**Product**
A radio-controlled diesel demolition robot with a rotating grapple, without a cab.

**Who needs it and why**
- Demolition contractors and rescue services clear unstable buildings where nobody should stand under the work.
- They repair machines themselves, often on site.
- We expect to build 60 a year.

**Getting there**
- Passes a gateway 1.8 m wide and 2.4 m high with the arm folded.
- Weighs at most 5 t with full tanks.
- Travels at 4 km/h or more over rubble and climbs a 20° ramp.
- Hangs from a single crane hook and can be lashed down at both ends.
- Has a mounting for a dozer blade at the front.

**Working**
- When set up, takes up no more than 3.0 m in width.
- When set up, carries 300 kg in the jaws out to 5 m and 150 kg at 6 m, in every direction. Distances count from the centre of rotation.
- Without setting up, carries 300 kg at 3 m straight ahead.
- Upper part and grapple turn without end.
- Works an 8 h shift without refuelling.

**Safety**
- The operator may be out of sight and needs pictures from all corners.
- Emergency stops to ISO 13850 on both sides and at the operator.
- Refuses moves that would tip it over.
- A raised load stays up if the engine stops or a hose bursts.

**Environment and service**
- Rain, concrete dust, falling debris, -10 to +40 °C.
- Pivots and grapple can be changed on site with hand tools and a hoist.
- Filters, drains and fuses can be reached without lifting out the engine.

**Design reasoning**

**What tips the machine**

The hard case is 150 kg at full stretch, pointing sideways. I aim for 6.6 m of reach to have some in hand over 6 m. Arm, grapple and load then weigh an estimated 1.3 t and turn about 50 kNm round the slew axis.

Bare tracks lose here. In a 1.8 m gateway their tipping line lies at most 0.81 m out. Even a 5 t machine with its load resists only 5.15 × 9.81 × 0.81 = 41 kNm. So four outriggers swing down sideways and put the foot pins 1,167 mm out. At 4.5 t, with tanks and load, that gives 4.87 × 9.81 × 1.167 = 56 kNm. The feet span 2 × (1,167 + 172) = 2,678 mm.

**An arm that folds under a lintel**

Two long sections would be simpler. For 6 m each needs about 1.9 m. Leaning back 38° from upright, the first would put its elbow at 0.96 + 1.9 × 0.788 = 2.46 m, over the 2.4 m limit. I use three sections of 1,120, 2,310 and 1,130 mm. The elbow then folds to 1.84 m, and the lifting eye and hoses over it reach about 2.05 m.

Each arm joint has a hydraulic cylinder, because the torques run to tens of kNm at only 17 to 50° a second:

- First arm, 140/70 mm, pulling: 16 MPa × 11,545 mm² = 185 kN. At full reach its lever is 224 mm, which gives 41 kNm. The load needs an estimated 37 kNm, or 14.2 MPa.
- Second arm, 115/60 mm, pushing: 166 kN on 160 mm gives 27 kNm at full reach. The estimated load takes all of this working pressure. Only the step to the 21 MPa relief remains.

The arms are welded boxes of S355 plate. At the second arm's cylinder lug the box is 220 wide and 163 deep, with 10 mm walls and a section modulus of 376 cm³. The cylinder at relief on its longest possible lever, 218 kN × 0.377 m = 82 kNm, would make 218 MPa in bending. Its thrust along the arm adds at most 218 kN / 7,260 mm² = 30 MPa, against a yield of 355. That leaves out fatigue: the weld toes need a sum for the expected load cycles, and a strain test.

**Pivots that can be changed on site**

Pins are 42CrMo4, 60 mm at the arm's two main joints and 50 mm at its other joints. They run in greased, flanged bronze bushes. The elbow's two bushes share at most about 218 kN: 218,000 / (2 × 60 × 60) = 30 MPa. A cross bolt through a collar keeps each arm pin from turning, so wear stays in the bush. An O-ring round each flange keeps dust out.

**Legs and feet**

A foot load of 25 kN has a lever of 892 mm about the leg's pivot, and the 95 mm cylinder has 162 mm. It needs 138 kN, or 19.5 MPa, and 20.4 with the tracks lifted, close to the 21 MPa supply. Locked, the cylinder is rated at 31.5 MPa and bears about 38 kN on the foot with the tracks lifted. It lies inside the leg under a hinged cover, away from debris.

**Tracks and turning**

Each final drive gives 0.8 × 25 cm³ × 16 MPa / 2π × 50 = 2.5 kNm. On a 229 mm chain radius the pair pulls 22 kN. With full tanks a 20° ramp takes 46 × sin 20° = 16 kN, plus about 4 kN of rolling resistance. In second speed the sprocket turns 310°/s. Each turn lays 10.5 links of 135 mm, so that is 4.4 km/h. The two motors then drink 93 l/min; the pump gives 45 cm³ × 2,200 rpm = 99.

The upper body turns on an 820 mm ball ring with inner teeth. The slew drive delivers 0.8 × 200 × 14 / 2π × 4.5 × 94/17 = 8.9 kNm. On a 5° slope the stretched arm asks 50 × sin 5° = 4.4 kNm. Welded seats are not flat enough for the ring, so both get a 3 mm bed of poured epoxy. A rotary union with slip ring feeds the carrier and allows endless turning.

**The grapple**

Three tines close against two. One 63 mm cylinder pushes 50 kN across both jaws, and two links keep them in step. Half open, the mean lever is about 74 mm, so each jaw has 3.7 kNm and about 8 kN at its tips. The grip falls as the jaws close.

Tines and hook plates are 450 HB wear steel, welded with preheat. The rotator gives 1.0 kNm through its own ball ring. It has no brake, so an off-centre load can creep round. Its motor must get a spring-applied brake, like the slew drive's. That one is 65 mm high, and only 9 mm are free between the rotator's motor and its cover. A higher cover, and a new way for the lines that pass over it, have to be worked out. The coupler's latch has a cylinder with holding valves and a separate 20 mm safety pin.

**Plate work for sixty machines**

Castings would need patterns for dozens of shapes at 60 sets a year. Laser-cut, folded and welded plate needs only jigs. It asks for flat parts, few bends and turned bosses set through the plates. The bosses are welded on mandrels so that their bores line up. Loaded frames are S355, most covers and the tanks S235, and the hood's thin skins 2 mm DC01.

**Power, hoses and wires**

Engine, pump, cooler, valves, cylinders, rings, tracks and sealed electronics are bought; only the relay board is made for this machine. The 30.5 kW diesel burns about 30.5 × 0.25 / 0.84 = 9 l/h at full load, and the tank holds 98 l.

Hoses climb the first arm in clamps and bow round the elbow. Steel pipes of 25 × 3 carry the tool's oil along the second arm, and hoses bridge the wrist. Holding valves sit on the cylinders, with no hose in between that could burst.

The two side buttons and the receiver's contacts form two stop loops. Either relay drops the dump valve and the fuel solenoid. Pressure transducers, inclinometers and leg sensors tell the controller how near the machine is to tipping.

**Building and servicing it**

The carrier gets its bushes, rotary union, tracks and legs. Then come ring, deck and slew drive; electrics, engine and tanks; the arm from its base outward; the hood; and last the grapple. The union drops out through a lid in the belly. Doors and lids reach filters, fuses and fillers, and the tanks and sump drain through the deck.

**Check against the brief**

- Gateway: met, 1.60 m over the stop buttons and about 2.05 m high.
- Width set up: met, 2.68 m.
- Mass: to be weighed. The estimate is 4.5 t and full tanks add at most 0.22 t. A lighter machine would also tip sooner.
- Payloads, set up and on the tracks: to be load-tested. On the tracks I estimate 300 kg out to 3.3 m ahead. Turning all round there needs the arm drawn in.
- Speed: not shown yet, 4.4 km/h before leakage in pump and motors. 4 km/h takes 85 of the 99 l/min, so they may lose 14 between them. Their leakage with warm oil has to be worked out, and the machine timed on rubble. The ramp has 22 kN against 20 kN; grip is to be tested.
- Shift: met, about 10 h at full load.
- Endless turning: met for the grapple, and for the upper part with the legs down. Missed with the legs raised: they stand in the tail's swing, so slewing is then held within 10° of straight ahead. To the buyer: is turning with lowered legs enough? If not, the carrier must be lengthened at both ends until the raised legs clear the tail.
- Load holding: met for every cylinder; missed for the grapple's rotation, which needs the brake named above.
- Stops, pictures and tipping guard: fitted on the machine, with four corner cameras; to be proved by test. ISO 13850 also asks for a yellow ground behind each stop button. The doors are orange, so yellow plates must be added. The operator's kit comes with the machine: a hand-held transmitter paired with the receiver, whose stop button opens both stop contacts, and a screen for the four pictures. Neither is in the parts list yet; both must be ordered to match the receiver and the video transmitter.
- Single hook: to be proved by a test lift, balance included. The eye's two limbs carry 46 kN on 1,120 mm², or 41 MPa.
- Lashing and blade mounting: in place, with lugs in front and eyes at the rear. One rear eye alone would bear the machine's 46 kN on 2 × 25 × 20 = 1,000 mm², or 46 MPa. The front lugs and all the welds have still to be worked out for lashing and blade forces. A blade's cylinder would still need oil: all ten valve sections and all eight ways of the union are taken.
- Site repair and service access: to be tried; the fuel filter lies low beside the engine.
- Heat, cold, rain and dust: to be tested.
- Falling debris: not shown. The hood's skins are only 2 mm, and beacon and aerial stand unguarded on the roof. The buyer must say what may fall on them; roof and guards then have to be worked out for it.

One more weakness is left: with the third arm and grapple both curled right in, the tines can reach a cylinder and the carrier. The three arms' inclinometers can't tell how far the grapple is curled, so the coupler has one too, sheltered inside its right ear. The controller must stop the arm before the tines touch. That is still missed: the limits have to be worked out for every turn of the grapple and opening of the jaws, and may cost some tuck for transport.

The model that follows has neither these limits, nor the rotator's brake, nor the stop buttons' yellow plates, nor a lengthened carrier; all must be settled before release.

design.py (build123d, millimetres) builds the pieces and their assembly, and ends with product, the parts list, where each made piece names the folder of its shop programs. Its other words: bodies: what moves as one, the first standing still; joins: how the copies of a body hold; joints: a tree, each at 0 in the pose drawn; stops: copies that meet at the end of a range; loops: pins that close a linkage; couples: gears, screws, belts and cables; followers: pushed along until they touch; cables: drawn only; order: each copy with the way it comes from, and how far; show: about six seconds of the product at work; bends: pressed aside as the other moves; yearly: how many are made in a year; spec: the ratings, loads, sizes and flows of such a product; drives: what moves each axis; tools: tool points with their payload. Part 1 of 7:

FILE: design.py
"""Radio-controlled diesel demolition robot, 4.5 t, with a rotating five-tine grapple.

The arm points to -y. Side outlines are (forward, up), a link's outline is (along, above) from its
own pivot, and a width is measured from the middle plane unless its name says otherwise.
"""
from collections import defaultdict, namedtuple
from functools import cache
from math import acos, atan2, cos, degrees, dist, hypot, pi, radians, sin, sqrt, tan

from build123d import *


Lobe = namedtuple("Lobe", "x y r")  # an outline wraps round this circle; a plain (x, y, r) is a rounded corner


def polar(radius, angle, centre=(0, 0)):
    return centre[0] + radius * cos(radians(angle)), centre[1] + radius * sin(radians(angle))


def swung(origin, angle, point):
    """A point of a link that stands at origin under angle."""
    return polar(point[1], angle + 90, polar(point[0], angle, origin))


def bearing(a, b):
    return degrees(atan2(b[1] - a[1], b[0] - a[0]))


def circle_of(diameter, count, start=0, centre=(0, 0)):
    return [polar(diameter / 2, start + 360 * k / count, centre) for k in range(count)]


def corners(wide, deep, centre=(0, 0)):
    return [(centre[0] + i * wide / 2, centre[1] + j * deep / 2) for i in (-1, 1) for j in (-1, 1)]


def pair(wide, centre=(0, 0)):
    return [(centre[0] + i * wide / 2, centre[1]) for i in (-1, 1)]


def both_sides(half):
    """A symmetric outline from its right half."""
    return half + [(Lobe(-p.x, p.y, p.r) if isinstance(p, Lobe) else (-p[0], *p[1:])) for p in reversed(half)]


def height_on(a, b, x):
    return a[1] + (b[1] - a[1]) * (x - a[0]) / (b[0] - a[0])


SIDES = LEFT, RIGHT = -1, 1  # along a link's Z

# ---------------------------------------------------------------- screws, pins and bushes
# Screws are class 10.9; those without a lock nut are set with thread locker.
PITCH = {3: 0.5, 4: 0.7, 5: 0.8, 6: 1, 8: 1.25, 10: 1.5, 12: 1.75, 16: 2, 24: 3}
CLEAR = {3: 3.4, 4: 4.5, 5: 5.5, 6: 6.6, 8: 9, 10: 11, 12: 13.5, 16: 17.5}
HEX = {6: (10, 4), 8: (13, 5.3), 10: (16, 6.4), 12: (18, 7.5), 16: (24, 10)}  # ISO 4017: across flats, head
BUTTON = {5: (9.5, 2.75), 6: (10.5, 3.3)}  # ISO 7380: head diameter and height
SOCKET = {3: 5.5, 4: 7, 5: 8.5, 6: 10, 8: 13, 10: 16, 12: 18}  # ISO 4762: head diameter
NUT_HIGH = 14.8  # ISO 4032, M16
SLIP = 0.4  # a cut hole over the boss or pin that it takes
PLAY = 0.3  # a greased pin under its bore; bosses are welded on a mandrel, and a pressed bush closes by its GRIP
GRIP = 0.09  # a bush over its seat
DOWEL_GRIP = 0.015  # a ground m6 pin over its reamed hole
END_PLAY = 0.5
LEAD_IN = 1
MAIN_PIN, ARM_PIN, LEG_PIN, SMALL_PIN = 60, 50, 40, 25
BOSS_OD = {MAIN_PIN: 100, ARM_PIN: 75, LEG_PIN: 65}
SPIGOT_OD = {MAIN_PIN: 90, ARM_PIN: 68, LEG_PIN: 58}
HUB_OD = {MAIN_PIN: 110, ARM_PIN: 80, LEG_PIN: 70}
BUSH_LONG = {MAIN_PIN: 60, ARM_PIN: 50, LEG_PIN: 35}
BUSH_WALL, BUSH_RIM, BUSH_FLANGE, GREASE_ROOM = 4, 9, 3, 2.5
SEAL_CORD = 4.5  # an O-ring round each flange, squeezed 22% between hub and fork
COLLAR, SHORT_COLLAR, LOW_COLLAR = 40, 30, 8
CROSS_BOLT = {MAIN_PIN: (12, 120), ARM_PIN: (10, 90), LEG_PIN: (10, 80)}
CROSS_HOLE_IN = 16  # from the end of a pin
CAP_RIM, CAP_T, CAP_SCREW, CAP_SCREW_LONG, CAP_TAP_DEEP = 7, 8, 10, 25, 22
NIPPLE_THREAD = 10  # M10 x 1
NIPPLE_PITCH, NIPPLE_TAP, GREASE_WAY, GREASE_OUTLET, DRILL_POINT = 1, 8, 9, 4, 0.3  # drilled in a pin
FLAG_T, FLAG_RIM, FLAG_EYE_R, FLAG_REACH = 8, 6, 14, {LEG_PIN: 45, SMALL_PIN: 38}
WIPER_T = 4
WEEP_HOLE = 25  # lets rain and wash water out at the lowest point of each open box

# ---------------------------------------------------------------- tracks
HALF_WIDTH, SHOE_WIDE = 775, 300
TRACK_X = HALF_WIDTH - SHOE_WIDE / 2
CHAIN_LINKS, CHAIN_PITCH, CHAIN_R, RAIL_IN, SHOE_OUT, SHOE_T, GROUSER = 36, 135, 229, 40, 24, 7, 12
RAIL_GAP, RAIL_WIDE, CHAIN_BUSH = 70, 22, 32
WHEEL_Z = CHAIN_R + SHOE_OUT + SHOE_T + GROUSER
IDLER, SPROCKET = (855, WHEEL_Z), (-865, WHEEL_Z)
SPROCKET_TEETH, SPROCKET_TIP, SPROCKET_WIDE = 21, 238, 30
IDLER_TREAD, IDLER_GUIDE = 178.8, 200
TOP_ROLLER, TOP_ROLLER_R = (0, 452), 50
ROLLER_R = 55
ROLLERS = [(560 - 380 * k, WHEEL_Z - CHAIN_R + RAIL_IN + ROLLER_R) for k in range(4)]
BEAM_HALF, BEAM_WALL, BEAM_TOP, BEAM_LOW, BEAM_LID_T = 110, 12, 370, 112, 10
BEAM_NOSE, BEAM_TAIL, SCALLOP_R = 975, -700, 130
BEAM_GAP = BEAM_HALF - BEAM_WALL
DRIVE_WALL = 20  # the inner side, which carries the final drive
IDLER_SLOT, IDLER_SLOT_END = 132, 640
TENSIONER_SEAT, TENSIONER_BOLTS = 250, pair(140)
HAND_HOLE_AT, HAND_HOLE, HAND_COVER, HAND_COVER_T, HAND_COVER_BOLTS = (168, 278), (116, 64), (190, 86), 5, pair(146)
GREASE_VALVE, GREASE_VALVE_HOLE = (24, 100), 36  # the tensioner's valve reaches through its seat to the hand hole
TOP_ROLLER_BOLTS, BEAM_LID_END = pair(170), -615
YOKE_HIGH, GUIDE_BAR, GUIDE_START = 70, (260, 28, 12), 645
DRIVE_PILOT, DRIVE_HUB_OD, DRIVE_FLANGE_R = 180, 210, 162
DRIVE_BOLTS, SPROCKET_BOLTS = circle_of(225, 8, 22.5), circle_of(248, 9)
BEAM_SIDE = [(BEAM_TAIL, BEAM_LOW, 20), (BEAM_NOSE - 120, BEAM_LOW, 40), (BEAM_NOSE, 230, 40), (BEAM_NOSE, BEAM_TOP), (BEAM_TAIL, BEAM_TOP)]
BEAM_INNER_SIDE = [*BEAM_SIDE[1:4], (BEAM_LID_END, BEAM_TOP), Lobe(*SPROCKET, DRIVE_FLANGE_R), (BEAM_TAIL, BEAM_LOW)]

# ---------------------------------------------------------------- carrier
BELLY_Z, BELLY_T, CARRIER_TOP, RING_PLATE_T, WEB_T = 235, 10, 575, 20, 12
WEB_LOW = BELLY_Z + BELLY_T
CROSS_Y, SPINE_HALF, TUB_HALF, RING_PLATE_R = 300, 120, 345, 405
BEAM_IN = TRACK_X - BEAM_GAP - DRIVE_WALL
CROSS_WEB = both_sides([(BEAM_IN, WEB_LOW), (BEAM_IN, BEAM_TOP - 5), (TUB_HALF + 15, CARRIER_TOP)])
HOSE_WAY, HOSE_WAY_Z = 150, 450
MOTOR_HOSE_WAYS, MOTOR_HOSE_WAY, TUB_WAY_Z = pair(890, (0, 300)), 90, 350
# a closed box on each beam's inner side carries the final drive back to the cross web, and houses its ports and hoses
HOUSING_WIDE, HOUSING_T, HOUSING_R, HOUSING_NECK = 120, 8, 20, (-640, 362)
HOUSING_FLATS, HOUSING_FLAT = 143, 60  # from the sprocket's axis, and half a flat's length
HOUSING_BACK = [swung(SPROCKET, 0, p) for p in ((HOUSING_FLAT, HOUSING_FLATS), (-HOUSING_FLAT, HOUSING_FLATS), (-HOUSING_FLATS, HOUSING_FLAT), (-HOUSING_FLATS, 0))]
HOUSING_TOP = [(-CROSS_Y - WEB_T, HOUSING_NECK[1]), HOUSING_NECK, *HOUSING_BACK]
HOUSING_FLOOR = [(-CROSS_Y - WEB_T, BELLY_Z + 2), *((x, 2 * WHEEL_Z - z) for x, z in HOUSING_BACK)]
DRIVE_HAND_HOLE, DRIVE_SOCKET_HOLE, DRIVE_COVER, DRIVE_COVER_T, DRIVE_COVER_BOLTS = 170, 30, 270, 5, circle_of(225, 4)
DRIVE_PORTS_AHEAD, DRIVE_PORTS = 50, [(20, -18), (20, 18), (10, -46), (10, 46)]  # hose and height: both ways, second speed, case drain
SPINE_HOLE_AT, SPINE_HOLE, SPINE_LID, SPINE_LID_BOLTS = 210, (190, 110), (270, 190), corners(235, 155)  # reaches the front legs' hoses
SERVICE_HOLE, SERVICE_LID, SERVICE_LID_T = (380, 480), (450, 550), 6
SERVICE_SCREWS = corners(415, 515)
BELLY_WEEPS, RING_WEEP_AT = circle_of(1160, 2, 90) + pair(860), (0, 200)  # under each spine and wing, and inside the slewing ring
UNION_HOLE, UNION_BOLTS, UNION_LOW, UNION_TOP, SLIP_RING = 114, circle_of(150, 4, 45), 180, 240, 60  # bolted from below, it drops out through the service hole
UNION_PORT_PITCH = 36
LEG_VALVE_AT = (0, -200)
LEG_VALVE_BOLTS = pair(250)

# ---------------------------------------------------------------- outriggers; outlines are (outward, up)
LEG_Y, LEG_HALF, LEG_WALL, LEG_SKIN = 1330, 89, 8, 6  # a leg passes its welded bracket by 5 a side; the hub alone sets its end play
BRACKET_HALF, BRACKET_T, BRACKET_LOW = 76, 20, 300
LEG_PIVOT, COVER_PIVOT, FOOT_PIN = (275, 355), (195, 616), (892, -195)
LEG_RAM_PIN, BRACKET_EDGE, KEEPER_SCREW = (270, 532), 315, (8, 35)  # 25 kN on a foot takes 19.5 MPa, and 20.4 with the tracks lifted
LEG_SWITCH_AT, LEG_SWITCH = (269, 425), (18, 45)  # the leg's side covers it from 40 degrees up
LEG_RANGE, COVER_RANGE = (-15, 95), (-15, 108)  # below 0 the legs lift the tracks off the ground
FOOT_SLACK = 2  # lets the foot rock on rough ground
BRACKET = both_sides([Lobe(*LEG_PIVOT, LEG_PIVOT[1] - BRACKET_LOW), (BRACKET_EDGE, 470, 100), (BRACKET_EDGE, 565, 30), Lobe(*COVER_PIVOT, 28)])
BRACKET_TIE, BRACKET_TIE_Z = 160, (310, 628)
SPINE_END = LEG_Y - BRACKET_HALF
SPINE_KNEE = 850
SPINE_WEB = [(CROSS_Y + WEB_T, WEB_LOW), (SPINE_KNEE, WEB_LOW), (SPINE_END, BRACKET_LOW + 15), (SPINE_END, CARRIER_TOP), (CROSS_Y + WEB_T, CARRIER_TOP)]
LEG_BACK = [(425, 80), (1000, -150), (1013, -205)]
LEG_BELLY = [(120, -90), (700, -273)]
LEG_SIDE = [Lobe(0, 0, 60), (817, -312, 40), (988, -296, 15), *reversed(LEG_BACK), (267, 42, 60)]  # the dip clears the cover's sleeve
FOOT_LUG_T = 12
FOOT_LUG_IN = LEG_HALF - LEG_WALL - FOOT_LUG_T - 2
FOOT_DROP = LEG_PIVOT[1] + FOOT_PIN[1]
SOLE_T, SOLE_ENDS, SOLE_FLAT, SOLE_HALF, SOLE_LIP = 12, (-172, 172), 100, 190, 32
FOOT_LUG = [*pair(280, (0, SOLE_T - FOOT_DROP)), Lobe(0, 0, 42)]
COVER_T, COVER_HALF, COVER_REACH = 4, 97.5, 730
COVER_SHOULDER = (88, 36)
COVER_SKIRT = [Lobe(0, 0, 28), (78, -184, 30), (167, -220, 60), (490, -208, 30)]
# a sleeve on the leg's rear side runs in a slot of the cover's rear cheek, and takes the cover down with the leg
GUIDE_AT, GUIDE_SLOT, GUIDE_SLOT_R, GUIDE_SLOT_WIDE = (400, 45), [(534, -223), (494, -223), (193, -136), (127, -34)], 200, 30
GUIDE_SKIRT = [*COVER_SKIRT[:-1], Lobe(*GUIDE_SLOT[0], GUIDE_SLOT_WIDE)]
SLEEVE_OD, SLEEVE_HEAD, SLEEVE_HEAD_T = 20, 30, 3
# lugs for a dozer blade on the front bracket; outlines are (forward, up)
SHELF_T, SHELF_DEEP, SHELF_Z, SHELF_HALF = 10, 45, (305, 548), 185
BLADE_LUG_X, BLADE_EYE, RAM_LUG_X, RAM_LUG_EYE = 108, (105, 443), 35, (68, 360)
BLADE_LUG = [(0, SHELF_Z[0] + SHELF_T), (SHELF_DEEP, SHELF_Z[0] + SHELF_T), Lobe(*BLADE_EYE, 48), (SHELF_DEEP, SHELF_Z[1]), (0, SHELF_Z[1])]
RAM_LUG_FACE = [(88, 440), (45, 600)]
RAM_LUG = [(0, SHELF_Z[0] + SHELF_T), (SHELF_DEEP, SHELF_Z[0] + SHELF_T), Lobe(*RAM_LUG_EYE, 42), *RAM_LUG_FACE, (0, 600)]
RAM_LUG_T, BLADE_HUB_X = 15, 177.5
# the machine is lashed by the blade lugs and by two eyes on the rear bracket
LASHING_X, LASHING_EYE, LASHING_HOLE = 110, (60, 470), 50
LASHING_LUG = [(0, 390), Lobe(*LASHING_EYE, 50), (0, 550)]

# ---------------------------------------------------------------- slew
RING_Z, RING_OD, RING_RACE, RING_HIGH, RING_STEP, RING_TOP = CARRIER_TOP + RING_PLATE_T, 820, 700, 89, 32, 70
RING_BALLS_UP = (RING_STEP + RING_TOP) / 2
BED_T = 3  # each welded seat is made true by a bed of steel-filled epoxy, poured against a flat master ring
SLEW_MODULE, SLEW_TEETH, PINION_TEETH, SLEW_FACE = 6, 94, 17, 48
RING_BORE, RING_CIRCLES = SLEW_MODULE * (SLEW_TEETH + 4), (636, 772)
RING_INNER_BOLTS, RING_OUTER_BOLTS = circle_of(RING_CIRCLES[0], 24, 7.5), circle_of(RING_CIRCLES[1], 24, 7.5)
RING_INNER_DOWELS, RING_OUTER_DOWELS, RING_DOWEL = circle_of(RING_CIRCLES[0], 2, 45), circle_of(RING_CIRCLES[1], 2, 45), (20, 40)
RING_HOLE_AT, RING_HOLE, RING_COVER, RING_COVER_T, RING_COVER_BOLTS = (0, -305), 70, (140, 90), 4, pair(110)  # each inner bolt and tooth is slewed under it
# the outer ring hangs on studs in the deck; each nut is slewed over a notch in the ring plate, and is torqued from below
RING_STUD, RING_STUD_THREAD, SOCKET_NOTCH, SOCKET_NOTCH_AT = (16, 80), 38, 40, (67.5, 247.5)  # the studs are DIN 939
SLEW_DRIVE_AT = (SLEW_MODULE * (SLEW_TEETH - PINION_TEETH) / 2, 0)
SLEW_PILOT, SLEW_DRIVE_BOLTS = 130, circle_of(176, 6, 30)
Splined = namedtuple("Splined", "count minor major wide")
SLEW_SPLINE = Splined(8, 42, 48, 8)  # ISO 14
BACKLASH = 0.06  # of the module

# ---------------------------------------------------------------- deck
DECK_Z, DECK_T = RING_Z + RING_HIGH + 2 * BED_T, 20
FLOOR_Z = DECK_Z + DECK_T
DECK_HALF, DECK_FRONT, DECK_REAR, DECK_TOP = 770, -1010, 1040, 868
SKIRT_T, SKIRT_CHAMFER, SKIRT_FLANGE, SKIRT_FOOT, SEAM = 4, 40, 50, 58, 0.5
DECK_IN = SKIRT_CHAMFER - 6
LIP_HALF, LIP_Y = 293, -1090
DECK_KNEE, CORNER_TURN, SKIRT_SEAM = (DECK_HALF, -855), 19, 75
DECK_CORNER = (DECK_HALF - (DECK_KNEE[1] - DECK_FRONT) * tan(radians(CORNER_TURN)), DECK_FRONT)
DECK_PLAN = both_sides([(LIP_HALF, LIP_Y, 15), (LIP_HALF, DECK_FRONT + DECK_IN, 15), (DECK_CORNER[0] - DECK_IN * tan(radians(45 - CORNER_TURN / 2)), DECK_FRONT + DECK_IN, 5),
                        (DECK_HALF - DECK_IN, DECK_KNEE[1] + DECK_IN * tan(radians(CORNER_TURN / 2))), (DECK_HALF - DECK_IN, DECK_REAR - DECK_IN, 5)])
HORN_X, HORN_Z, HORN_HOLES = 395, 808, [(0, 0), *circle_of(36, 4), *circle_of(72, 8)]
TYPE_PLATE_AT, TYPE_PLATE, TOOL_PLATE, TYPE_PLATE_T = (585, 807), (175, 100), (80, 105), 1
J2 = (1143, 960)
J2_RAM_PIN = (770, 1018)
TOWER_HALF, TOWER_T = 105, 20
# the tower's plates run back over the whole slewing ring as the deck's beams
TIE_Z, TIE, TIE_T = 830, (400, 190), 12
TOWER = [(-412, FLOOR_Z + 40), (-412, FLOOR_Z), (1035, FLOOR_Z), Lobe(*J2, 66), (930, 865, 60), Lobe(*J2_RAM_PIN, 60), (480, 930, 200), (-120, TIE_Z, 100), (-270, TIE_Z, 50)]
TOWER_NOSE = [(1064, 765), (1166, 898)]
ENGINE_AT = (-300, 690, 1000)
ENGINE_FEET, ENGINE_FOOT_Z, ENGINE_FOOT_T = corners(430, 460, (345, 0)), -110, 12
MOUNT_OD, MOUNT_HIGH, MOUNT_STUD = 70, 45, 25  # snubbers stop a mount after 3: the tail pipe then swings 14 and the fan 9
PEDESTAL_HIGH = ENGINE_AT[2] + ENGINE_FOOT_Z - MOUNT_HIGH - FLOOR_Z
PEDESTAL_WIDE, PEDESTAL_DEEP, PEDESTAL_T = 160, 80, 8
PUMP_BOLTS = pair(146)  # SAE B flange, pilot 101.6
PUMP_PILOT = 101.6
ENGINE_SHELF = 400
CLEANER_AT, SILENCER_AT, CAN_BOLTS = (270, -170), (520, 170), [(-70, -105), (70, 105)]
EXHAUST_X, EXHAUST_OD, EXHAUST_WALL, EXHAUST_RISE, EXHAUST_BEND, EXHAUST_R, EXHAUST_TIP = 145, 50, 2, 110, 55, 90, 60
CAN_R, CLEANER_OUTLET, EXHAUST_SLOT = 85, 170, (125, 100)
UNIT_FOOT = 10
COOLER_AT, COOLER_BOLTS, COOLER_HALF, COOLER_HIGH = (560, 690), corners(225, 490, (-27.5, 0)), 280, 820
HEADER_HIGH, PLENUM_FACE = 75, -125  # a plenum covers the whole core between the header tanks
SHROUD_MOUTH, SHROUD_BORE = -155, 445  # two thirds of the fan's depth lie in the shroud, 20 clear of it
SUMP_DRAIN, SUMP_WAY, OIL_FILTER = (530, 0), 90, (400, 90)  # the oil runs out through the deck; a cover in the tail faces the filter
VALVE_AT, VALVE_BOLTS, VALVE_SECTIONS, VALVE_PITCH = (480, -650), corners(230, 464), 10, 44
BATTERY_AT, BATTERY = (-510, -790), (278, 175, 190)  # EN 50342, size L3
BATTERY_MAT_T, BATTERY_UP = 6, 4  # the clamps press the battery into a sponge mat
CLAMP_T, CLAMP_WIDE, CLAMP_FOOT, CLAMP_LIP = 3, 100, 45, 22
CLAMP_HOLES = [(CLAMP_FOOT - 15, y) for y in (-30, 30)]
UNION_SQUARE, TORQUE_ARM_T, TORQUE_ARM_BOLTS = 76, 10, pair(70, (0, 110))
TORQUE_ARM_HALF = 70  # it covers the deck's middle hole, and keeps water and grit off the slewing ring's teeth
HORN_AT, HORN_BOLTS = (HORN_X, -930), pair(110)
EARTH_BOLTS = [(-675, -650), (40, 445)]  # for the battery, and for the engine and the relay board
Tank = namedtuple("Tank", "at wide long high")
OIL_TANK, FUEL_TANK = Tank((-478, -140), 350, 880, 540), Tank((505, 20), 290, 580, 610)  # 160 and 100 litres
TANK_T, TANK_FOOT, TANK_FOOT_T, TANK_BOLTS = 3, (280, 90), 20, pair(200, (0, 25))
PORT_HOLE, PORT_RING_OD, PORT_RING_T, PORT_SCREWS, PORT_PITCH = 70, 125, 12, pair(98), 130
TANK_LID_Y, TANK_LID, TANK_WAY, TANK_LID_SCREWS = 35, (210, 430), (140, 390), corners(180, 340)  # a lid in the roof over each tank's ports
FILLER_OD, FILLER_TOP = 84, 1718  # the fuel filler's cap stands through its lid
DRAIN_IN, DRAIN_THREAD, DRAIN_PITCH, DRAIN_BOSS, DRAIN_WAY = 120, 16, 1.5, (45, 15), 50
CLEAN_OUT_Y, CLEAN_OUT, CLEAN_OUT_OD, CLEAN_OUT_SCREWS = -290, 190, 250, circle_of(220, 6)
TANK_BAFFLE_HIGH, TANK_BAFFLE_NOTCH = 360, 25
PANEL_AT, PANEL_WIDE, PANEL_HIGH, PANEL_T, PANEL_FOOT = (0, 230), 480, 640, 6, 80
PANEL_BOLTS = pair(320, (0, -48))
PANEL_RIB_X, PANEL_RIB = 120, [(0, 20), (40, PANEL_T), (100, PANEL_T), (100, 30), (15, 600), (0, 600)]  # two ribs behind the panel stand on a bolted heel
PANEL_HEEL, PANEL_HEEL_BOLTS = (380, 50), pair(320)
PANEL_HEEL_AT = (0, PANEL_T + PANEL_RIB[2][0] - PANEL_HEEL[1] / 2)
CONTROLLER_AT, RECEIVER_AT, VIDEO_AT, RELAY_BOX_AT = (-110, 330), (125, 520), (-110, 540), (115, 330)
CONTROLLER, RECEIVER, VIDEO, RELAY_BOX = (170, 200, 50), (140, 130, 60), (110, 80, 35), (230, 120, 50)
CASE_EAR, CASE_EAR_T, CASE_WALL = 11, 4, 3
BOARD, BOARD_T, BOARD_POST = (200, 90), 1.6, 8
# a terminal block for each cable: where its first way lies, how many it has, and the cable's diameter
Terminal = namedtuple("Terminal", "x ways cable")
TERMINAL_Y, TERMINAL_PITCH, TERMINAL_DEEP, BATTERY_X, BATTERY_PITCH, BATTERY_LEAD = 38, 5.08, 10, -84, 9.52, 6
TERMINALS = {"logic": [Terminal(-64 + 12 * k, 2, 6) for k in range(3)], "stop": [Terminal(-28, 2, 6)], "valves": [Terminal(-15, 4, 10)], "fuel": [Terminal(8, 2, 6)],
             "lamps": [Terminal(20 + 12 * k, 2, 6) for k in range(4)], "coils": [Terminal(68, 2, 6)], "horn": [Terminal(80, 2, 6)]}
ENTRIES = {"battery": [(BATTERY_X + k * BATTERY_PITCH, BATTERY_LEAD) for k in (0, 1)],
           **{name: [(t.x + (t.ways - 1) * TERMINAL_PITCH / 2, t.cable) for t in row] for name, row in TERMINALS.items()}}
ENTRY_SLOT = (186, 14)
GLAND_UP = CASE_WALL + BOARD_POST + BOARD_T + 5
BOARD_HOLES = corners(BOARD[0] - 10, BOARD[1] - 10) + [(x, y) for x in (-54, 17, 58) for y in (-12, 18)]  # the inner posts bear the push on terminals and fuses
LID_SCREWS = corners(RELAY_BOX[0] - 14, RELAY_BOX[1] - 14)

# ---------------------------------------------------------------- hood
SKIN_T, SKIN_R, SKIN_GAP, BULKHEAD_T, TAIL_T, DOOR_GAP = 2, 3, 2.5, 6, 4, 3
SILL, WAIST, CREASE, EAVE = (760, 872), (HALF_WIDTH, 930), (HALF_WIDTH, 1535), (735, 1695)
FRONT_SEAM, REAR_SEAM, TAIL_Y = -185, 335, 1018
DOOR_KNEE, DOOR_TAPER = (-855, 1365), 0.345  # where the front door turns in, and by how much a millimetre
COWL_IN, COWL_OUT, COWL_TOP, COWL_R = 295, 680, 1515, 50
COWL_FOOT, COWL_BROW = (-1003, SILL[1]), (-958, COWL_TOP)
COWL_X, COWL_HALF = (COWL_IN + COWL_OUT) / 2, (COWL_OUT - COWL_IN) / 2
COWL_LEAN = 90 - bearing(COWL_FOOT, COWL_BROW)
COWL_RIB, COWL_RIB_T, COWL_FLANGE = 55, 3, 35
COWL_SCREWS, COWL_TOP_SCREWS = pair(190, (0, 53)), pair(260, (0, COWL_TOP + 21))
RAIL_T, RAIL_LONG, RAIL_HIGH, RAIL_FOOT = 6, 260, 80, 38
LAMP_WELL, LAMP_WELL_DEEP, LAMP_WELL_UP = (162, 176), 95, 425
HOOP_IN, HOOP_TOP, ARM_WAY_TOP, HOOD_FOOT, HOOD_FOOT_T = 660, 1600, 1655, (50, 70), 15
HOOD_LEG = HOOP_IN + HOOD_FOOT[0]
HOOD_FEET = [(side * (HOOP_IN + HOOD_LEG) / 2, y) for y in (FRONT_SEAM + BULKHEAD_T / 2, REAR_SEAM - BULKHEAD_T / 2 - 1) for side in (1, -1)]
HOOD_BOLT_OFF = 20
FRONT_LATCH, REAR_LATCH, LATCH, LATCH_RIM = (-750, 1123), (535, 1123), (150, 100), 17
LATCH_SCREWS, LATCH_DEEP, LATCH_ROD, LATCH_ROD_IN = pair(LATCH[0] + LATCH_RIM), 52, (10, 225), 42
BOLT_LIFT, SLIDER, ROD_GUIDE_Z, ROD_GUIDE_T = 22, (16, 30), 935, 4
STRIKER, STRIKER_T = [(0, 0), (23, 0), (2, 12), (0, 12)], 8  # the rod rides up its ramp of 30 degrees and drops 10 behind it
STOP_AT, STOP_HOLE = (-323, 1435), 22.5
LOUVRE, LOUVRE_LEAN, LOUVRE_PITCH, LOUVRE_Y = (74, 17), 72, 36, 475
LOUVRE_ROWS = [(1455, range(11)), (1362, range(11)), (1272, range(11)), (1167, range(6, 9)), (1082, range(7, 10))]
HINGE_Z, HINGE_IN, HINGE_OFF, HINGE_HALF, DOOR_SWING = (1030, 1440), 10, 27, 40, 90  # the axis lies behind the skin, off the frame
ROOF_LID, ROOF_LID_AT, ROOF_LID_RIM = (520, 390), (0, 105), 45  # over the fuses and the controller
ROOF_LID_SCREWS = corners(ROOF_LID[0] - ROOF_LID_RIM, ROOF_LID[1] - ROOF_LID_RIM, ROOF_LID_AT)
TAIL_SLOTS, TAIL_SLOT, TAIL_SLOT_Z = [45 * (k - 12.5) for k in range(23)], (150, 18), (1120, 1300, 1480)
# the fan draws its air through the left louvres and through slots in roof and tail, from a bay that a baffle round the cooler shuts off
BAFFLE_X, BAFFLE_LOW, BAFFLE_LEAD = 605, 745, (600, 1620)
TAIL_INLETS, ROOF_INLETS, ROOF_INLET = [(625 + 24 * k, 965 + 172 * row) for k in range(6) for row in range(4)], [(672, 365 + 28 * k) for k in range(14)], (96, 18)
TAIL_RAIL_X = 450
FILTER_LID_AT, FILTER_LID, FILTER_WAY, FILTER_LID_SCREWS = (90, 1080), (350, 280), (300, 230), corners(325, 255)
WELD_NUT_FLATS, WELD_NUT_HIGH = 17, 8  # DIN 929, M10; low, so that the hood goes down past the engine
HATCH_HALF, HATCH_Y, HATCH_HIGH, HATCH_RIM, HATCH_POST_OD = 590, (385, 985), 40, 50, 20
HATCH_SCREWS = corners(2 * HATCH_HALF - 50, HATCH_Y[1] - HATCH_Y[0] - 120, (0, sum(HATCH_Y) / 2))
BEACON_AT, AERIAL_AT, WORK_LAMP_AT, ROOF_SCREWS, LEAD_HOLE = (335, 115), (490, 300), (-225, -130), pair(76), 16
VISOR_WIDE, VISOR_HIGH, VISOR_LONG, VISOR_PEAK = 104, 100, 80, 45
FRONT_CAMERA, REAR_CAMERA = (602, -880), (650, 865)
CAMERA_SCREWS, CAMERA_HALF = [(10, 42), (10, 72)], VISOR_WIDE / 2 - SKIN_T - 0.1  # through each side of the visor

# ---------------------------------------------------------------- arm
ARM1, ARM2, ARM3 = 1120, 2310, 1130
ARM1_ANGLE, ARM2_ANGLE, ARM3_ANGLE, TOOL_ANGLE = 85, 13, -44, 25
J2_RANGE, J3_RANGE, J4_RANGE, J5_RANGE = (-57, 43), (-61, 43), (-50, 70), (-100, 60)
J3 = polar(ARM1, ARM1_ANGLE, J2)
J4 = polar(ARM2, ARM2_ANGLE, J3)
J5 = polar(ARM3, ARM3_ANGLE, J4)
MAIN_GAP, ARM_GAP = 120, 100  # half the room in a fork for a hub
ARM1_HALF, ARM1_FOOT_HALF, ARM1_WALL, ARM1_SKIN, ARM1_BEND_R = 135, 210, 12, 8, 40
ARM1_FLARE, ARM1_FRONT, ARM1_BACK = (280, 560), -68, [(60, 82), (740, 138)]
J2_RAM_EYE, J3_RAM_PIN = (1183, 216), (745, 37)
ARM1_HEAD = [Lobe(ARM1, 0, -ARM1_FRONT), Lobe(*J2_RAM_EYE, 58), (1000, 270, 80), ARM1_BACK[1]]
FORK_DEEP, FORK_LEG_TOP, WINDOW_HALF, WINDOW_LOW, ARM1_FACE_END = 128, 250, 68, 530, 890
ARM2_HALF, ARM2_WALL, ARM2_ROOT_R, ARM2_TIP_R, DIAPHRAGM_T = 110, 10, 80, 62, 8
ARM2_BACK, ARM2_BELLY, ARM2_DIAPHRAGMS = (10, 2130), (10, 2050), (80, 2020)
J3_RAM_EYE, J4_RAM_PIN, LUG_R, LUG_FEET = (1085, -195), (1262, -178), 65, (890, 1350)
CHEEK_LONG = 380
# with the first arm right back and the grapple tucked in 100 over the ground, this eye lies over the centre of gravity, 1150 above it
CRANE_EYE, CRANE_EYE_R, CRANE_HOLE, CRANE_EYE_T, CRANE_EYE_TOE = (-25, 125), 44, 32, 20, 110  # for one sling and a shackle of 8.5 t
ARM3_HALF, ARM3_WALL, ARM3_SKIN = 90, 10, 8
J4_RAM_EYE, J5_RAM_PIN, ROCKER_PIVOT = (245, -172), (-60, 250), (965, 5)
ARM3_SIDE = [Lobe(0, 0, 95), Lobe(*J4_RAM_EYE, 60), (535, -102, 300), Lobe(ARM3, 0, 60), (400, 80, 600), (105, 160, 300), Lobe(*J5_RAM_PIN, 54)]
ARM3_BACK, ARM3_BELLY = [(55, 66), (1075, 52)], [(1075, -52), (55, -72)]
DOUBLER_T, DOUBLER_SLOT = 6, ((565, 5), 380, 52)
DOUBLER = [(330, -72, 20), (1040, -56, 20), (1040, 56, 20), (330, 68, 20)]
FORK_HALF, FORK_T = 120, 20  # rocker, coupler and the tip of the second arm
J5_RAM_EYE, ROCKER_TIP, COUPLER_EYE = (946, 275), (1047, 357), (270, 8)
ROCKER = [Lobe(*ROCKER_PIVOT, 52), (968, 95, 100), (972, 215, 130), Lobe(*ROCKER_TIP, 50), Lobe(*J5_RAM_EYE, 62), (876, 90, 200)]
ROCKER_TIE, LINK_BOLT_LEAN = [(988, 212), (1028, 262)], 135
LINK_HALF, LINK_T, LINK_DEEP = 72, 15, 60
GUARD_HALF, GUARD_T, GUARD_TOP = 126.5, 4, 78
GUARD_ENDS = (-1015, -50)  # from the rod's eye
GUARD_SKIRT = [(-1015, 52), (-815, -30, 20), (-590, -42, 20), (-85, -38, 30), Lobe(0, 0, 54)]
GUARD_SCREWS, SHOE_X, SHOE_THICK = (-85, 57), -625, 25
GUARD_NOTCH, GUARD_INLAY = [(-572, -45), (-615, 18), (-772, 18), (-780, -45)], [(-560, -40, 5), (-607, 30, 5), (-785, 30, 5), (-790, -30, 5)]
CASTLE_THREAD, CASTLE_PITCH, CASTLE_FLATS, CASTLE_HEX, CASTLE_HIGH, CASTLE_CROWN, CASTLE_SLOT = 30, 2, 46, 24, 33, 42, 7  # DIN 935
SPRING_PIN = (6, 45)  # ISO 8752
HOSE_LOOP_AT, HOSE_LOOP, HOSE_LOOP_ROD, HOSE_LOOP_R = (480, -62), [(44, 0), (44, 107), (0, 107)], 8, 20
PIPE_OD, PIPE_WALL, PIPE_PITCH, PIPE_X, PIPE_Y, PIPE_R = 25, 3, 56, 150, -4, 90
PIPE_START, PIPE_JOG_AT, PIPE_JOG_ANGLE, PIPE_JOG, PIPE_JOG_LEAN = 365, 1180, 12, 62, 35
PIPE_CLAMPS, PIPE_CLAMP_SCREWS = (410, 985), [(0, PIPE_Y + PIPE_PITCH / 2), (0, PIPE_Y - PIPE_PITCH / 2)]
BULKHEAD_AT, BULKHEAD_THICK, BULKHEAD_SPAN, BULKHEAD_OUT, COUPLING_THREAD = 1822, 12, (-45, 135), 235, 24
UNION_PITCH, OIL_WAY, UNION_BODY, UNION_NUT, UNION_HEX, UNION_TAP = 1.5, 16, 30, 24, 46, 18  # ISO 8434-1 S25 for 40 MPa, M24 x 1.5
CANOPY, CANOPY_T = (1700, 2050), 6
COUPLINGS = [(PIPE_Y + k * PIPE_PITCH + PIPE_JOG * cos(radians(PIPE_JOG_LEAN)), PIPE_X + PIPE_JOG * sin(radians(PIPE_JOG_LEAN))) for k in (1, 0, -1)]
HOSE_CLAMP_WAYS, HOSE_CLAMP_SCREWS, HOSE_CLAMP_HIGH = (24, 54, 106, 136, 166, 196), [(0, 0), (0, 80)], 50
LOW_CLAMP, HIGH_CLAMP, HIGH_CLAMP_LEAN, BACK_CLAMPS, BACK_CLAMP_START = (465, 18), (850, 20), -38, (380, 960, 1740), 85

# ---------------------------------------------------------------- coupler and grapple head, from the tilt pin
TOOL_PINS, TOOL_AXIS = [(346, -250), (52, -250)], 138
LATCH_PIVOT, LATCH_EYE, LATCH_RAM_PIN, SAFETY_HOLE = (355, -97), (290, -182), (75, -172), (424, -108)
# the safety pin goes in from the right, under the latch's tails, and ends inside the left packer
SAFETY_PIN, SAFETY_COLLAR, SAFETY_CLIP_AT, CLIP_WIRE, CLIP_HOLE = 20, (32, 18), 10, 4, 4.5
SAFETY_PIN_LONG, TAIL_LOW, TAIL_END = FORK_HALF + SAFETY_COLLAR[1] + ARM_GAP, SAFETY_HOLE[1] + SAFETY_PIN / 2 + END_PLAY, SAFETY_HOLE[0] + 18
SAFETY_CLIP = [(28, 0), (-62, 0), (-62, 20), (-11, 16.9), (0, 18.1), (11, 16.9), (28, 21)]  # its bow presses on the collar and springs about 1 over it
EAR = [Lobe(0, 0, 55), (50, -130, 100), (206, -142, 200), (298, -128, 200), (384, -142, 100), (445, -132, 20), (478, -100, 10), Lobe(*COUPLER_EYE, 55), (172, 20, 120), (90, 20, 120)]
HOOK_HALF, HOOK_T, HOOK_TOP = 85, 20, -76
HOOK_GAP = HOOK_HALF - HOOK_T
LATCH_HALF, LATCH_TIE, LATCH_RANGE = HOOK_GAP - END_PLAY, [(318, -290), (365, -290)], (-25, 0)
PACKER = [(40, HOOK_TOP, 10), (70, -140, 30), (206, -152, 200), (298, -138, 200), (384, -152, 100), (455, -140, 20), (488, -106, 8), (400, -60, 30), (310, -60, 30), (280, HOOK_TOP, 30)]
NOSE = [(420, -228), (512, -128)]
NOSE_TOP = [(504, -111), (410, -74)]
HOOK_PLATE = [(-74, -130, 15), (-25, -190, 30), (20, -229.8), (TOOL_PINS[1][0], -229.8), (TOOL_PINS[1][0], -270.2), (22, -270.2, 5), (28, -300, 20), (105, -300, 40), (150, -229.8, 40),
              (225, -229.8, 40), (268, -200, 20), (322, -229.8, 130),  # the front pin swings out here with the opening latch
              (420, -229.8, 10), (518, -124, 8), (400, -58, 30), (310, -58, 30), (280, HOOK_TOP, 30), (0, HOOK_TOP, 40)]
LATCH_HOOK = [Lobe(*LATCH_PIVOT, 42), Lobe(*LATCH_EYE, 34), (285, -300, 50), (385, -300, 12), (392, -270.2, 5), (325.8, -270.2, 20.2), (325.8, -205, 30), (392, -165, 30),
              (410, TAIL_LOW, 10), (TAIL_END, TAIL_LOW, 3), (TAIL_END, TAIL_LOW + 12, 6)]
LIFT_HOOK = [(25, 0), (98, 0), (126, 18, 30), (124, 52, 25), (88, 68, 30), (60, 60, 4), (62, 50, 4), (96, 50, 12), (102, 28, 12), (76, 16, 20), (48, 28, 12)]
HEAD_HALF, HEAD_T, HEAD_FLOOR, HEAD_BASE_T, HEAD_BASE_R = 107, 20, -485, 15, 161
HEAD_FRONT = [(285, HEAD_FLOOR), (338, -378)]
HEAD_SIDE = [(-10, HEAD_FLOOR), HEAD_FRONT[0], Lobe(*TOOL_PINS[0], 50), (200, -275, 200), Lobe(*TOOL_PINS[1], 48), (-10, -320, 40)]
HEAD_WINDOW, HEAD_PORTS, HEAD_PORT_THREAD = ((140, -448), 88, 36), [(191, -356), (140, -373)], 24
HEAD_PORT_WAY, HEAD_PORT_BOSS, HEAD_PORT_TAP = 28, (44, 14), 14  # the elbows' long studs pass the side plate, and screw into the swivel
GUSSET_T, GUSSET_OUT, GUSSET_HIGH, GUSSETS = 12, 20, 150, [(215, 65), (58, 90)]
MOTOR_BOX, MOTOR_BOX_HIGH, MOTOR_BOX_T, MOTOR_BOX_WINDOW = (-103, 25), 165, 6, ((-58, -432), 42, 70)
MOTOR_BOX_SCREWS = [(8, -370), (8, -450)]
TURN_MODULE, TURN_TEETH, TURN_RING_HIGH, TURN_RING_STEP, TURN_RACE, TURN_BALL, TURN_BORE = 3, 92, 59, 4, 208, 20, 104
TURN_FLANGE, TURN_FLANGE_HIGH = 266, 19  # the ring is plain under its teeth, where the guard's floor closes on it
TURN_DRIVE_AT = (0, TURN_MODULE * (TURN_TEETH + PINION_TEETH) / 2)
TURN_CIRCLES, TURN_BOLT, TURN_TAP = (166, 248), (12, 35), 24  # prying with the tilt cylinder at relief puts 12.2 kN m on the ring, and 30 kN on a bolt
TURN_INNER_DOWELS, TURN_OUTER_DOWELS, TURN_DOWEL = circle_of(146, 2), circle_of(TURN_CIRCLES[1], 2, 90), (12, 24)
TURN_INNER_BOLTS = [p for p in circle_of(TURN_CIRCLES[0], 16, 11.25) if abs(p[0]) < HEAD_HALF - HEAD_T - 15]  # between the head's sides
TURN_OUTER_BOLTS, TURN_MOTOR_BOLTS = [p for p in circle_of(TURN_CIRCLES[1], 24) if abs(p[1]) < 90], pair(106)  # between the body's plates
TURN_PILOT, TURN_SPLINE, TURN_FACE = 82.5, Splined(6, 21, 25, 5), 32  # SAE A flange, ISO 14 spline
SWIVEL_BOLTS, SWIVEL_PILOT, SWIVEL_FLOAT = pair(108), 70, 1
BAND_R, BAND_T, BAND_HIGH, BAND_OPEN = 158, 3, 51, 50
PINION_GUARD = both_sides([polar(BAND_R, 90 - BAND_OPEN / 2), (40, 206)])
GUARD_FLOOR_T, GUARD_LUG, GUARD_LUG_R, GEAR_NIPPLE = 2.5, (24, 8), 148.5, (-138, 0)
GUARD_FLOOR_SCREWS = circle_of(2 * GUARD_LUG_R, 4, 45)
GRAPPLE_TURN = 3 * 360 / TURN_TEETH

# ---------------------------------------------------------------- grapple; jaw outlines are (outward, up) from the pivot
BODY_HALF, BODY_T, BODY_TOP, BODY_FOOT, BODY_DEEP, BODY_LID_T = 120, 15, 160, 78, 241, 6
JAW_PIVOT, JAW_TUBE_AT, JAW_TUBE_OD, JAW_TUBE_WALL = (210, -175), (84, -40), 50, 10
BODY_EDGE = [(BODY_TOP, -BODY_T), (218, -122, 40)]
BODY_RIB, BODY_RIB_T, BODY_LIP_R = [(BODY_TOP - 14, -BODY_T), (BODY_TOP, -BODY_T), (212, -111), (201, -117)], 10, 151
BODY_PLATE = both_sides([(BODY_FOOT, -BODY_DEEP), Lobe(*JAW_PIVOT, 48), *reversed(BODY_EDGE)])
BODY_WINDOW = both_sides([(52, -108, 12), (34, -28, 8)])
BODY_LID_SCREWS, BODY_TAP_DEEP = corners(100, 2 * BODY_HALF - BODY_T), 20
JAW_HALF, TINE_T, JAW_HUB_IN = 160, 20, 97
TINE_BLADE = [(116, -252, 150), (122, -284, 15), (100, -307, 5), (116, -330, 20), (110, -391, 20), (87, -410, 5), (93, -427, 10), (84, -455, 5), (106, -466, 8), (188, -365, 260), (186, -105, 240)]
OUTER_TINE = [Lobe(0, 0, 46), (75, -160, 250), *TINE_BLADE, Lobe(*JAW_TUBE_AT, 46)]
INNER_TINE = [Lobe(*JAW_TUBE_AT, 39), (62, -135, 100), *TINE_BLADE]
JAW_WEB, COUNTER_JAW_WEB, JAW_WEB_T = [(128, -72), (160, -168), (104, -188)], [(128, -66), (152, -128), (92, -148)], 6
LEVER_IN, LEVER_T, JAW_RAM_EYES = 45, 20, [(8, 86), (12, 63)]  # on the jaw and on the counter jaw
TIMING_STUDS, LEVER_EYE_R, TIMING_EYE_R, TIMING_T = [(-40, 72), (-15, -77)], 28, 30, 20  # 45 kN on each link at most
TIMING_LINK_T = 19.5  # faced from the plate, so that the painted link stays thinner than its bushes
STUD, STUD_FIT, STUD_RING, STUD_RING_WIDE, STUD_BUSH = 30, 0.04, 35, 20.5, 41  # the cap clamps a hardened ring on each stud
JAW_RANGE, COUNTER_JAW_ANGLE = (-36, 32), -5  # the tips meet at -34, and then pass between each other

# ---------------------------------------------------------------- cylinders: bore, tube, rod, tube's end, pin, half the room in each fork
# An eye is a cross tube that fills its fork, bushed at both ends, so that the pin is hardly bent
SYSTEM_MPA, WORKING_MPA, HOLDING_MPA = 21, 16, 31.5  # the last is what a locked outrigger bears: 38 kN on its foot
Ram = namedtuple("Ram", "bore od rod end pin base_fork rod_fork flanged_valve mpa", defaults=[False, SYSTEM_MPA])
LUG_GAP, HEEL_GAP = TOWER_HALF - TOWER_T, ARM3_HALF - ARM3_WALL
J2_RAM = Ram(140, 160, 70, 835, ARM_PIN, LUG_GAP, MAIN_GAP, True)
J3_RAM = Ram(115, 130, 60, 795, ARM_PIN, MAIN_GAP, LUG_GAP, True)
J4_RAM = Ram(95, 114, 50, 725, ARM_PIN, LUG_GAP, HEEL_GAP, True)
J5_RAM = Ram(80, 95, 45, 720, ARM_PIN, HEEL_GAP, ARM_GAP - SHORT_COLLAR)
LEG_RAM = Ram(95, 108, 50, 455, LEG_PIN, BRACKET_HALF - BRACKET_T, FOOT_LUG_IN, mpa=HOLDING_MPA)
JAW_RAM = Ram(63, 75, 36, 325, SMALL_PIN, LEVER_IN, LEVER_IN)
LATCH_RAM = Ram(45, 55, 25, 150, SMALL_PIN, HOOK_GAP, LATCH_HALF - HOOK_T)
HOLDING_VALVE, HOLDING_VALVE_SCREWS = (170, 62, 45), pair(110)
# the overload system's sensors
GAUGE_THREAD, GAUGE_PITCH, GAUGE_TAP, GAUGE_STUD, GAUGE_LONG = 14, 1.5, 15, 11, 60  # ISO 6149
INCLINOMETER, INCLINOMETER_PLUG, INCLINOMETER_SCREWS = (70, 40, 22), (14, 16), [(-24, -12), (24, 12)]
INCLINOMETERS_AT = [(590, 110), (670, 31), (200, 31)]  # on the back plate of each arm: along it, and to the left
COUPLER_INCLINOMETER_AT = (165, -35)  # inside the right ear, clear of arm and link; both ears have the holes, and stay one part

# ---------------------------------------------------------------- materials, finishes and bought units
S355, S235, DC01, WEAR = "structural steel S355", "mild steel S235", "steel DC01", "wear steel 450 HB"
PIN_STEEL, GEAR_STEEL, BRONZE = "alloy steel 42CrMo4", "case-hardening steel 16MnCr5", "phosphor bronze"
ORANGE, RED, GREY, SLATE, BLACK = "#f4481a paint", "#a82a18 paint", "#272a31 paint", "#4b5360 paint", "#17181b paint"
ZINC, YELLOW_ZINC, BLACKED = "zinc steel", "#b9a13c zinc steel", "blackened steel"
TRAVEL_DRIVE = "two-speed travel drive: hydraulic piston motor 25/18 cm3, planetary 50:1, spring-applied brake, face seals"
IDLER_SET = "idler with yoke, recoil spring and grease tensioner"
BOTTOM_ROLLER, CARRIER_ROLLER = "sealed oil-filled track roller 110 on its shaft", "sealed oil-filled carrier roller 100 on its stand"
SLEW_RING = "four-point ball slewing ring 820, inner teeth m6 z94, with lip seals"
BED_RESIN = "steel-filled epoxy levelling resin for slewing rings, 120 MPa"
SLEW_MOTOR = "slew drive: orbital motor 200 cm3, planetary 4.5:1, spring-applied disc brake"
ROTARY_UNION = "hydraulic rotary union, 8 ways, with 12-way slip ring 12 V 10 A and angle sensor"
HEAD_LAMP_UNIT, WORK_LAMP_UNIT, BEACON_UNIT = "LED head lamp 12 V 18 W, IP67", "LED work lamp 12 V 27 W, IP67", "amber LED beacon 12 V 10 W"

ROTATOR_RING = "four-point ball slewing ring 282, balls of 20 on 208, static moment 22 kNm, outer teeth m3 z92, sealed and packed with grease"
ROTATOR_MOTOR = "orbital motor 100 cm3, SAE A, with crossover relief valves"
DOOR_HINGE = "concealed weld-on torque hinge 80, steel, 4 N m, with a hold-open detent at 90 degrees"
DOOR_LATCH = "flush paddle latch with lock and sprung rod drive"
SWIVEL = "hydraulic swivel, 2 ways, with 12 V diverter valve"


# ================================================================ sketches and features
def profile(outline):
    """The face inside an outline of corners, rounded corners and lobes."""
    ring = list(outline)
    if sum(a[0] * b[1] - a[1] * b[0] for a, b in zip(ring, ring[1:] + ring[:1])) < 0:
        ring.reverse()
    runs = []
    for a, b in zip(ring, ring[1:] + ring[:1]):
        ra, rb = (p.r if isinstance(p, Lobe) else 0 for p in (a, b))
        outward = bearing(a, b) - degrees(acos((ra - rb) / dist(a[:2], b[:2])))
        runs.append([Vector(polar(ra, outward, a)), Vector(polar(rb, outward, b))])
    ways = [(b - a).normalized() for a, b in runs]
    edges = []
    for k, corner in enumerate(ring):
        if len(corner) == 3:
            if not isinstance(corner, Lobe):
                setback = corner[2] * tan(radians(ways[k - 1].get_angle(ways[k])) / 2)
                runs[k - 1][1] -= ways[k - 1] * setback
                runs[k][0] += ways[k] * setback
            edges.append(Edge.make_tangent_arc(runs[k - 1][1], ways[k - 1], runs[k][0]))
    edges += [Edge.make_line(a, b) for a, b in runs]
    face = Face(Wire.combine(edges)[0])
    return face if face.normal_at().Z > 0 else -face


def oblong(wide, deep, radius=0, centre=(0, 0)):
    a, b, c, d = corners(wide, deep, centre)
    return profile([(*p, radius) if radius else p for p in (a, c, d, b)])


def slot(centre, long, wide, angle=0):
    return profile([Lobe(*polar(side * (long - wide) / 2, angle, centre), wide / 2) for side in (-1, 1)])


def disc(diameter, centre=(0, 0)):
    return Pos(*centre) * Face(Wire.make_circle(diameter / 2))


def facet(*points):
    return Face(Wire.make_polygon(points))


def strip(half, path):
    """The facets of a strip that follows a path in XY, half wide to each side."""
    return [facet((*a, -half), (*b, -half), (*b, half), (*a, half)) for a, b in zip(path, path[1:])]


def edge_along(face, origin, way):
    """From where to where the face's straight edges lie on a line, or None."""
    ends = [(v - origin).dot(way) for e in face.edges().filter_by(GeomType.LINE)
            if all((e @ k - origin).cross(way).length < 1e-4 for k in (0, 1)) for v in (e @ 0, e @ 1)]
    return (min(ends), max(ends)) if ends else None


def folded(thick, radius, inside, *facets):
    """A folded sheet from the facets of one skin, drawn with sharp corners; the metal lies toward inside.

    Each facet hangs on an earlier one by a common edge, which becomes a bend of this inner radius
    (or of one radius for each bend).
    """
    first = facets[0].normal_at()
    inward = [first if first.dot(Vector(inside) - facets[0].center()) > 0 else -first]
    flats, bends = list(facets), []
    for k, child in enumerate(facets[1:], 1):
        parent, origin, way = next((j, e @ 0, e % 0) for j in range(k) for e in child.edges().filter_by(GeomType.LINE) if edge_along(facets[j], e @ 0, e % 0))
        back, ahead = (((d := f.center() - origin) - way * d.dot(way)).normalized() for f in (facets[parent], child))
        angle, way = 180 - back.get_angle(ahead), ahead.cross(back).normalized()
        convex = ahead.dot(inward[parent]) > 0
        inner = radius[k - 1] if isinstance(radius, tuple) else radius
        setback = (inner + thick * convex) * tan(radians(angle) / 2)
        inward.append(inward[parent].rotate(Axis((0, 0, 0), way), angle))
        for j, away in ((parent, back), (k, ahead)):
            flats[j] = flats[j].split(Plane(origin + away * setback, z_dir=away), Keep.TOP)
        bends.append((parent, k, origin + back * setback, origin + ahead * setback, way, angle, inner + thick if convex else -inner))
    solids = [Solid.extrude(flat, way * thick) for flat, way in zip(flats, inward)]
    for parent, k, start, end, way, angle, reach in bends:
        spans = edge_along(flats[parent], start, way), edge_along(flats[k], end, way)
        a, b, deep = start + way * max(s[0] for s in spans), start + way * min(s[1] for s in spans), inward[parent] * thick
        solids.append(Solid.revolve(facet(a, b, b + deep, a + deep), angle, Axis(start + inward[parent] * reach, way)))
    return solids[0].fuse(*solids[1:]).clean()


def drill(diameter, points=((0, 0),), on=Plane.XY, depth=None):
    with Locations(on), Locations(*points):
        Hole(diameter / 2, depth)


def blind_thread(size, points, on, deep):
    """A tapped hole, and the tap drill's run-out under it."""
    drill(size, points, on, deep)
    drill(round(size - PITCH[size], 1), points, on, deep + 4 * PITCH[size])


def cut_out(faces, on=Plane.XY, depth=30):
    extrude([on * f for f in faces], depth, both=True, mode=Mode.SUBTRACT)


def block(x, y, z, radius=0, mode=Mode.ADD):
    """A box between the limits x, y and z, its upright edges rounded."""
    extrude(Pos(0, 0, z[0]) * oblong(x[1] - x[0], y[1] - y[0], radius, (sum(x) / 2, sum(y) / 2)), z[1] - z[0], dir=(0, 0, 1), mode=mode)


def drum(diameter, start, end, mode=Mode.ADD):
    """A cylinder between two points, or between two heights on the Z axis."""
    a, b = (Vector(p) if isinstance(p, tuple) else Vector(0, 0, p) for p in (start, end))
    add(Solid.make_cylinder(diameter / 2, (b - a).length, Plane(a, z_dir=b - a)), mode=mode)


def section(outline):
    """Half the section of a round piece about Z, from (radius, z) corners."""
    return Plane.XZ * profile(outline)


def gear(module, teeth, thinning, tip=1.0, root=1.25, hob_tip=0):
    """Involute teeth of 20 degrees, one of them on +X; hob_tip: the radius that leaves the root fillets, in modules."""
    pitch, angle, involute = module * teeth / 2, radians(20), lambda a: tan(a) - a
    base, low, high = pitch * cos(angle), pitch - root * module, pitch + tip * module
    half = lambda r: degrees((pi * module / 2 - thinning) / (2 * pitch) + involute(angle) - involute(acos(base / r)))
    start = max(base + module / 12, low)
    curves = [[(r, half(r)) for r in (start + (high - start) * f for f in (0, 0.06, 0.2, 0.45, 0.72, 1))]]
    if hob_tip:
        deep, nose = (root - hob_tip) * module, hob_tip * module
        land = pi * module / 4 + thinning / 2 - deep * tan(angle) - nose / cos(angle)
        rolled = [(s, 1 + nose / hypot(s, deep)) for s in (deep * f for f in (0, 0.3, 0.6, 1, 1.5, 2))]
        curves.insert(0, [(hypot(s * k, pitch - deep * k), 180 / teeth - degrees(atan2(s * k, pitch - deep * k) + (land - s) / pitch)) for s, k in rolled] + curves[0][:1])
    edges, foot = [], curves[0][0][1]
    for middle in (360 * k / teeth for k in range(teeth)):
        edges += [Edge.make_spline([Vector(polar(r, middle + side * a)) for r, a in curve]) for curve in curves for side in (-1, 1)]
        edges.append(Edge.make_three_point_arc(*(polar(high, middle + f * half(high)) for f in (-1, 0, 1))))
        edges.append(Edge.make_three_point_arc(*(polar(low, a) for a in (middle + foot, middle + 180 / teeth, middle + 360 / teeth - foot))))
    face = Face(Wire.combine(edges)[0])
    return face if face.normal_at().Z > 0 else -face


def tapped(size, points, deep, on=Plane.XY, male=False, pitch=None):
    """Threads that run from points of a plane against its normal."""
    return [{"male": male, "d": size, "pitch": pitch or PITCH[size], "from": tuple(on.from_local_coords((*p, 0))), "to": tuple(on.from_local_coords((*p, -deep)))} for p in points]


def level(z):
    return Plane.XY.offset(z)


def under(z):
    """The plane at z, looking down."""
    return Plane((0, 0, z), (1, 0, 0), (0, 0, -1))


FROM_END = (Align.MIN, Align.CENTER, Align.MIN)
STANDING = (Align.CENTER, Align.CENTER, Align.MIN)


def cross_plate(long, half, thick, holes=()):
    """A plain plate along X between two side plates; holes: (diameter, points)."""
    with BuildPart() as part:
        Box(long, 2 * half, thick, align=FROM_END)
        for diameter, points in holes:
            drill(diameter, points)
    return part.part


# ================================================================ standard parts
@cache
def hex_bolt(size, long):
    flats, high = HEX[size]
    with BuildPart() as part:
        with BuildSketch():
            RegularPolygon(flats / 2, 6, major_radius=False)
        extrude(amount=high)
        drum(size, -long, 0)
    return part.part


@cache
def cap_screw(size, long):
    with BuildPart() as part:
        drum(SOCKET[size], 0, size)
        drum(size, -long, 0)
        with BuildSketch(level(size)):
            RegularPolygon(0.4 * size, 6, major_radius=False)
        extrude(amount=-size / 2, mode=Mode.SUBTRACT)
    return part.part


@cache
def button_screw(size, long):
    head, high = BUTTON[size]
    with BuildPart() as part:
        revolve(section([(0, -long), (size / 2, -long), (size / 2, 0), (head / 2, 0), (head / 2, 0.2 * high), (0.37 * head, 0.75 * high), (0.22 * head, high), (0, high)]), Axis.Z)
        with BuildSketch(level(high)):
            RegularPolygon(0.3 * size, 6, major_radius=False)
        extrude(amount=-high / 2, mode=Mode.SUBTRACT)
    return part.part


@cache
def lock_nut(size):
    with BuildPart() as part:
        with BuildSketch():
            RegularPolygon(HEX[size][0] / 2, 6, major_radius=False)
        extrude(amount=0.85 * size)
        drum(1.4 * size, 0, 1.14 * size)
        drill(size)
    return part.part


def hex_nut():
    with BuildPart() as part:
        with BuildSketch():
            RegularPolygon(HEX[16][0] / 2, 6, major_radius=False)
        extrude(amount=NUT_HIGH)
        drill(16)
    return part.part


def make_ring_stud():
    """Its short thread lies above z = 0, in the deck."""
    size, long = RING_STUD
    with BuildPart() as part:
        drum(size, -long, DECK_T)
        chamfer(part.edges().filter_by(GeomType.CIRCLE), LEAD_IN)
    return part.part


def dowel(size, long):
    with BuildPart() as part:
        drum(size, 0, long)
        chamfer(part.edges().filter_by(GeomType.CIRCLE), size / 10)
    return part.part


def diamond_dowel(size, long, plain):
    """Relieved above its plain end, so that it bears only on two lands along Y and takes up the error of a pitch along X."""
    with BuildPart() as part:
        add(dowel(size + DOWEL_GRIP, long))
        extrude(Pos(0, 0, plain) * (disc(2 * size) - profile(both_sides([(size / 12, -size / 2), (0.35 * size, 0), (size / 12, size / 2)]))), long, dir=(0, 0, 1), mode=Mode.SUBTRACT)
    return part.part


def make_grease_nipple():
    with BuildPart() as part:
        with BuildSketch():
            RegularPolygon(5.5, 6, major_radius=False)
        extrude(amount=4)
        revolve(section([(0, -7), (5, -7), (5, 0), (2.5, 4), (2.5, 7), (3.2, 9), (2, 11), (0, 11)]), Axis.Z)
    return part.part
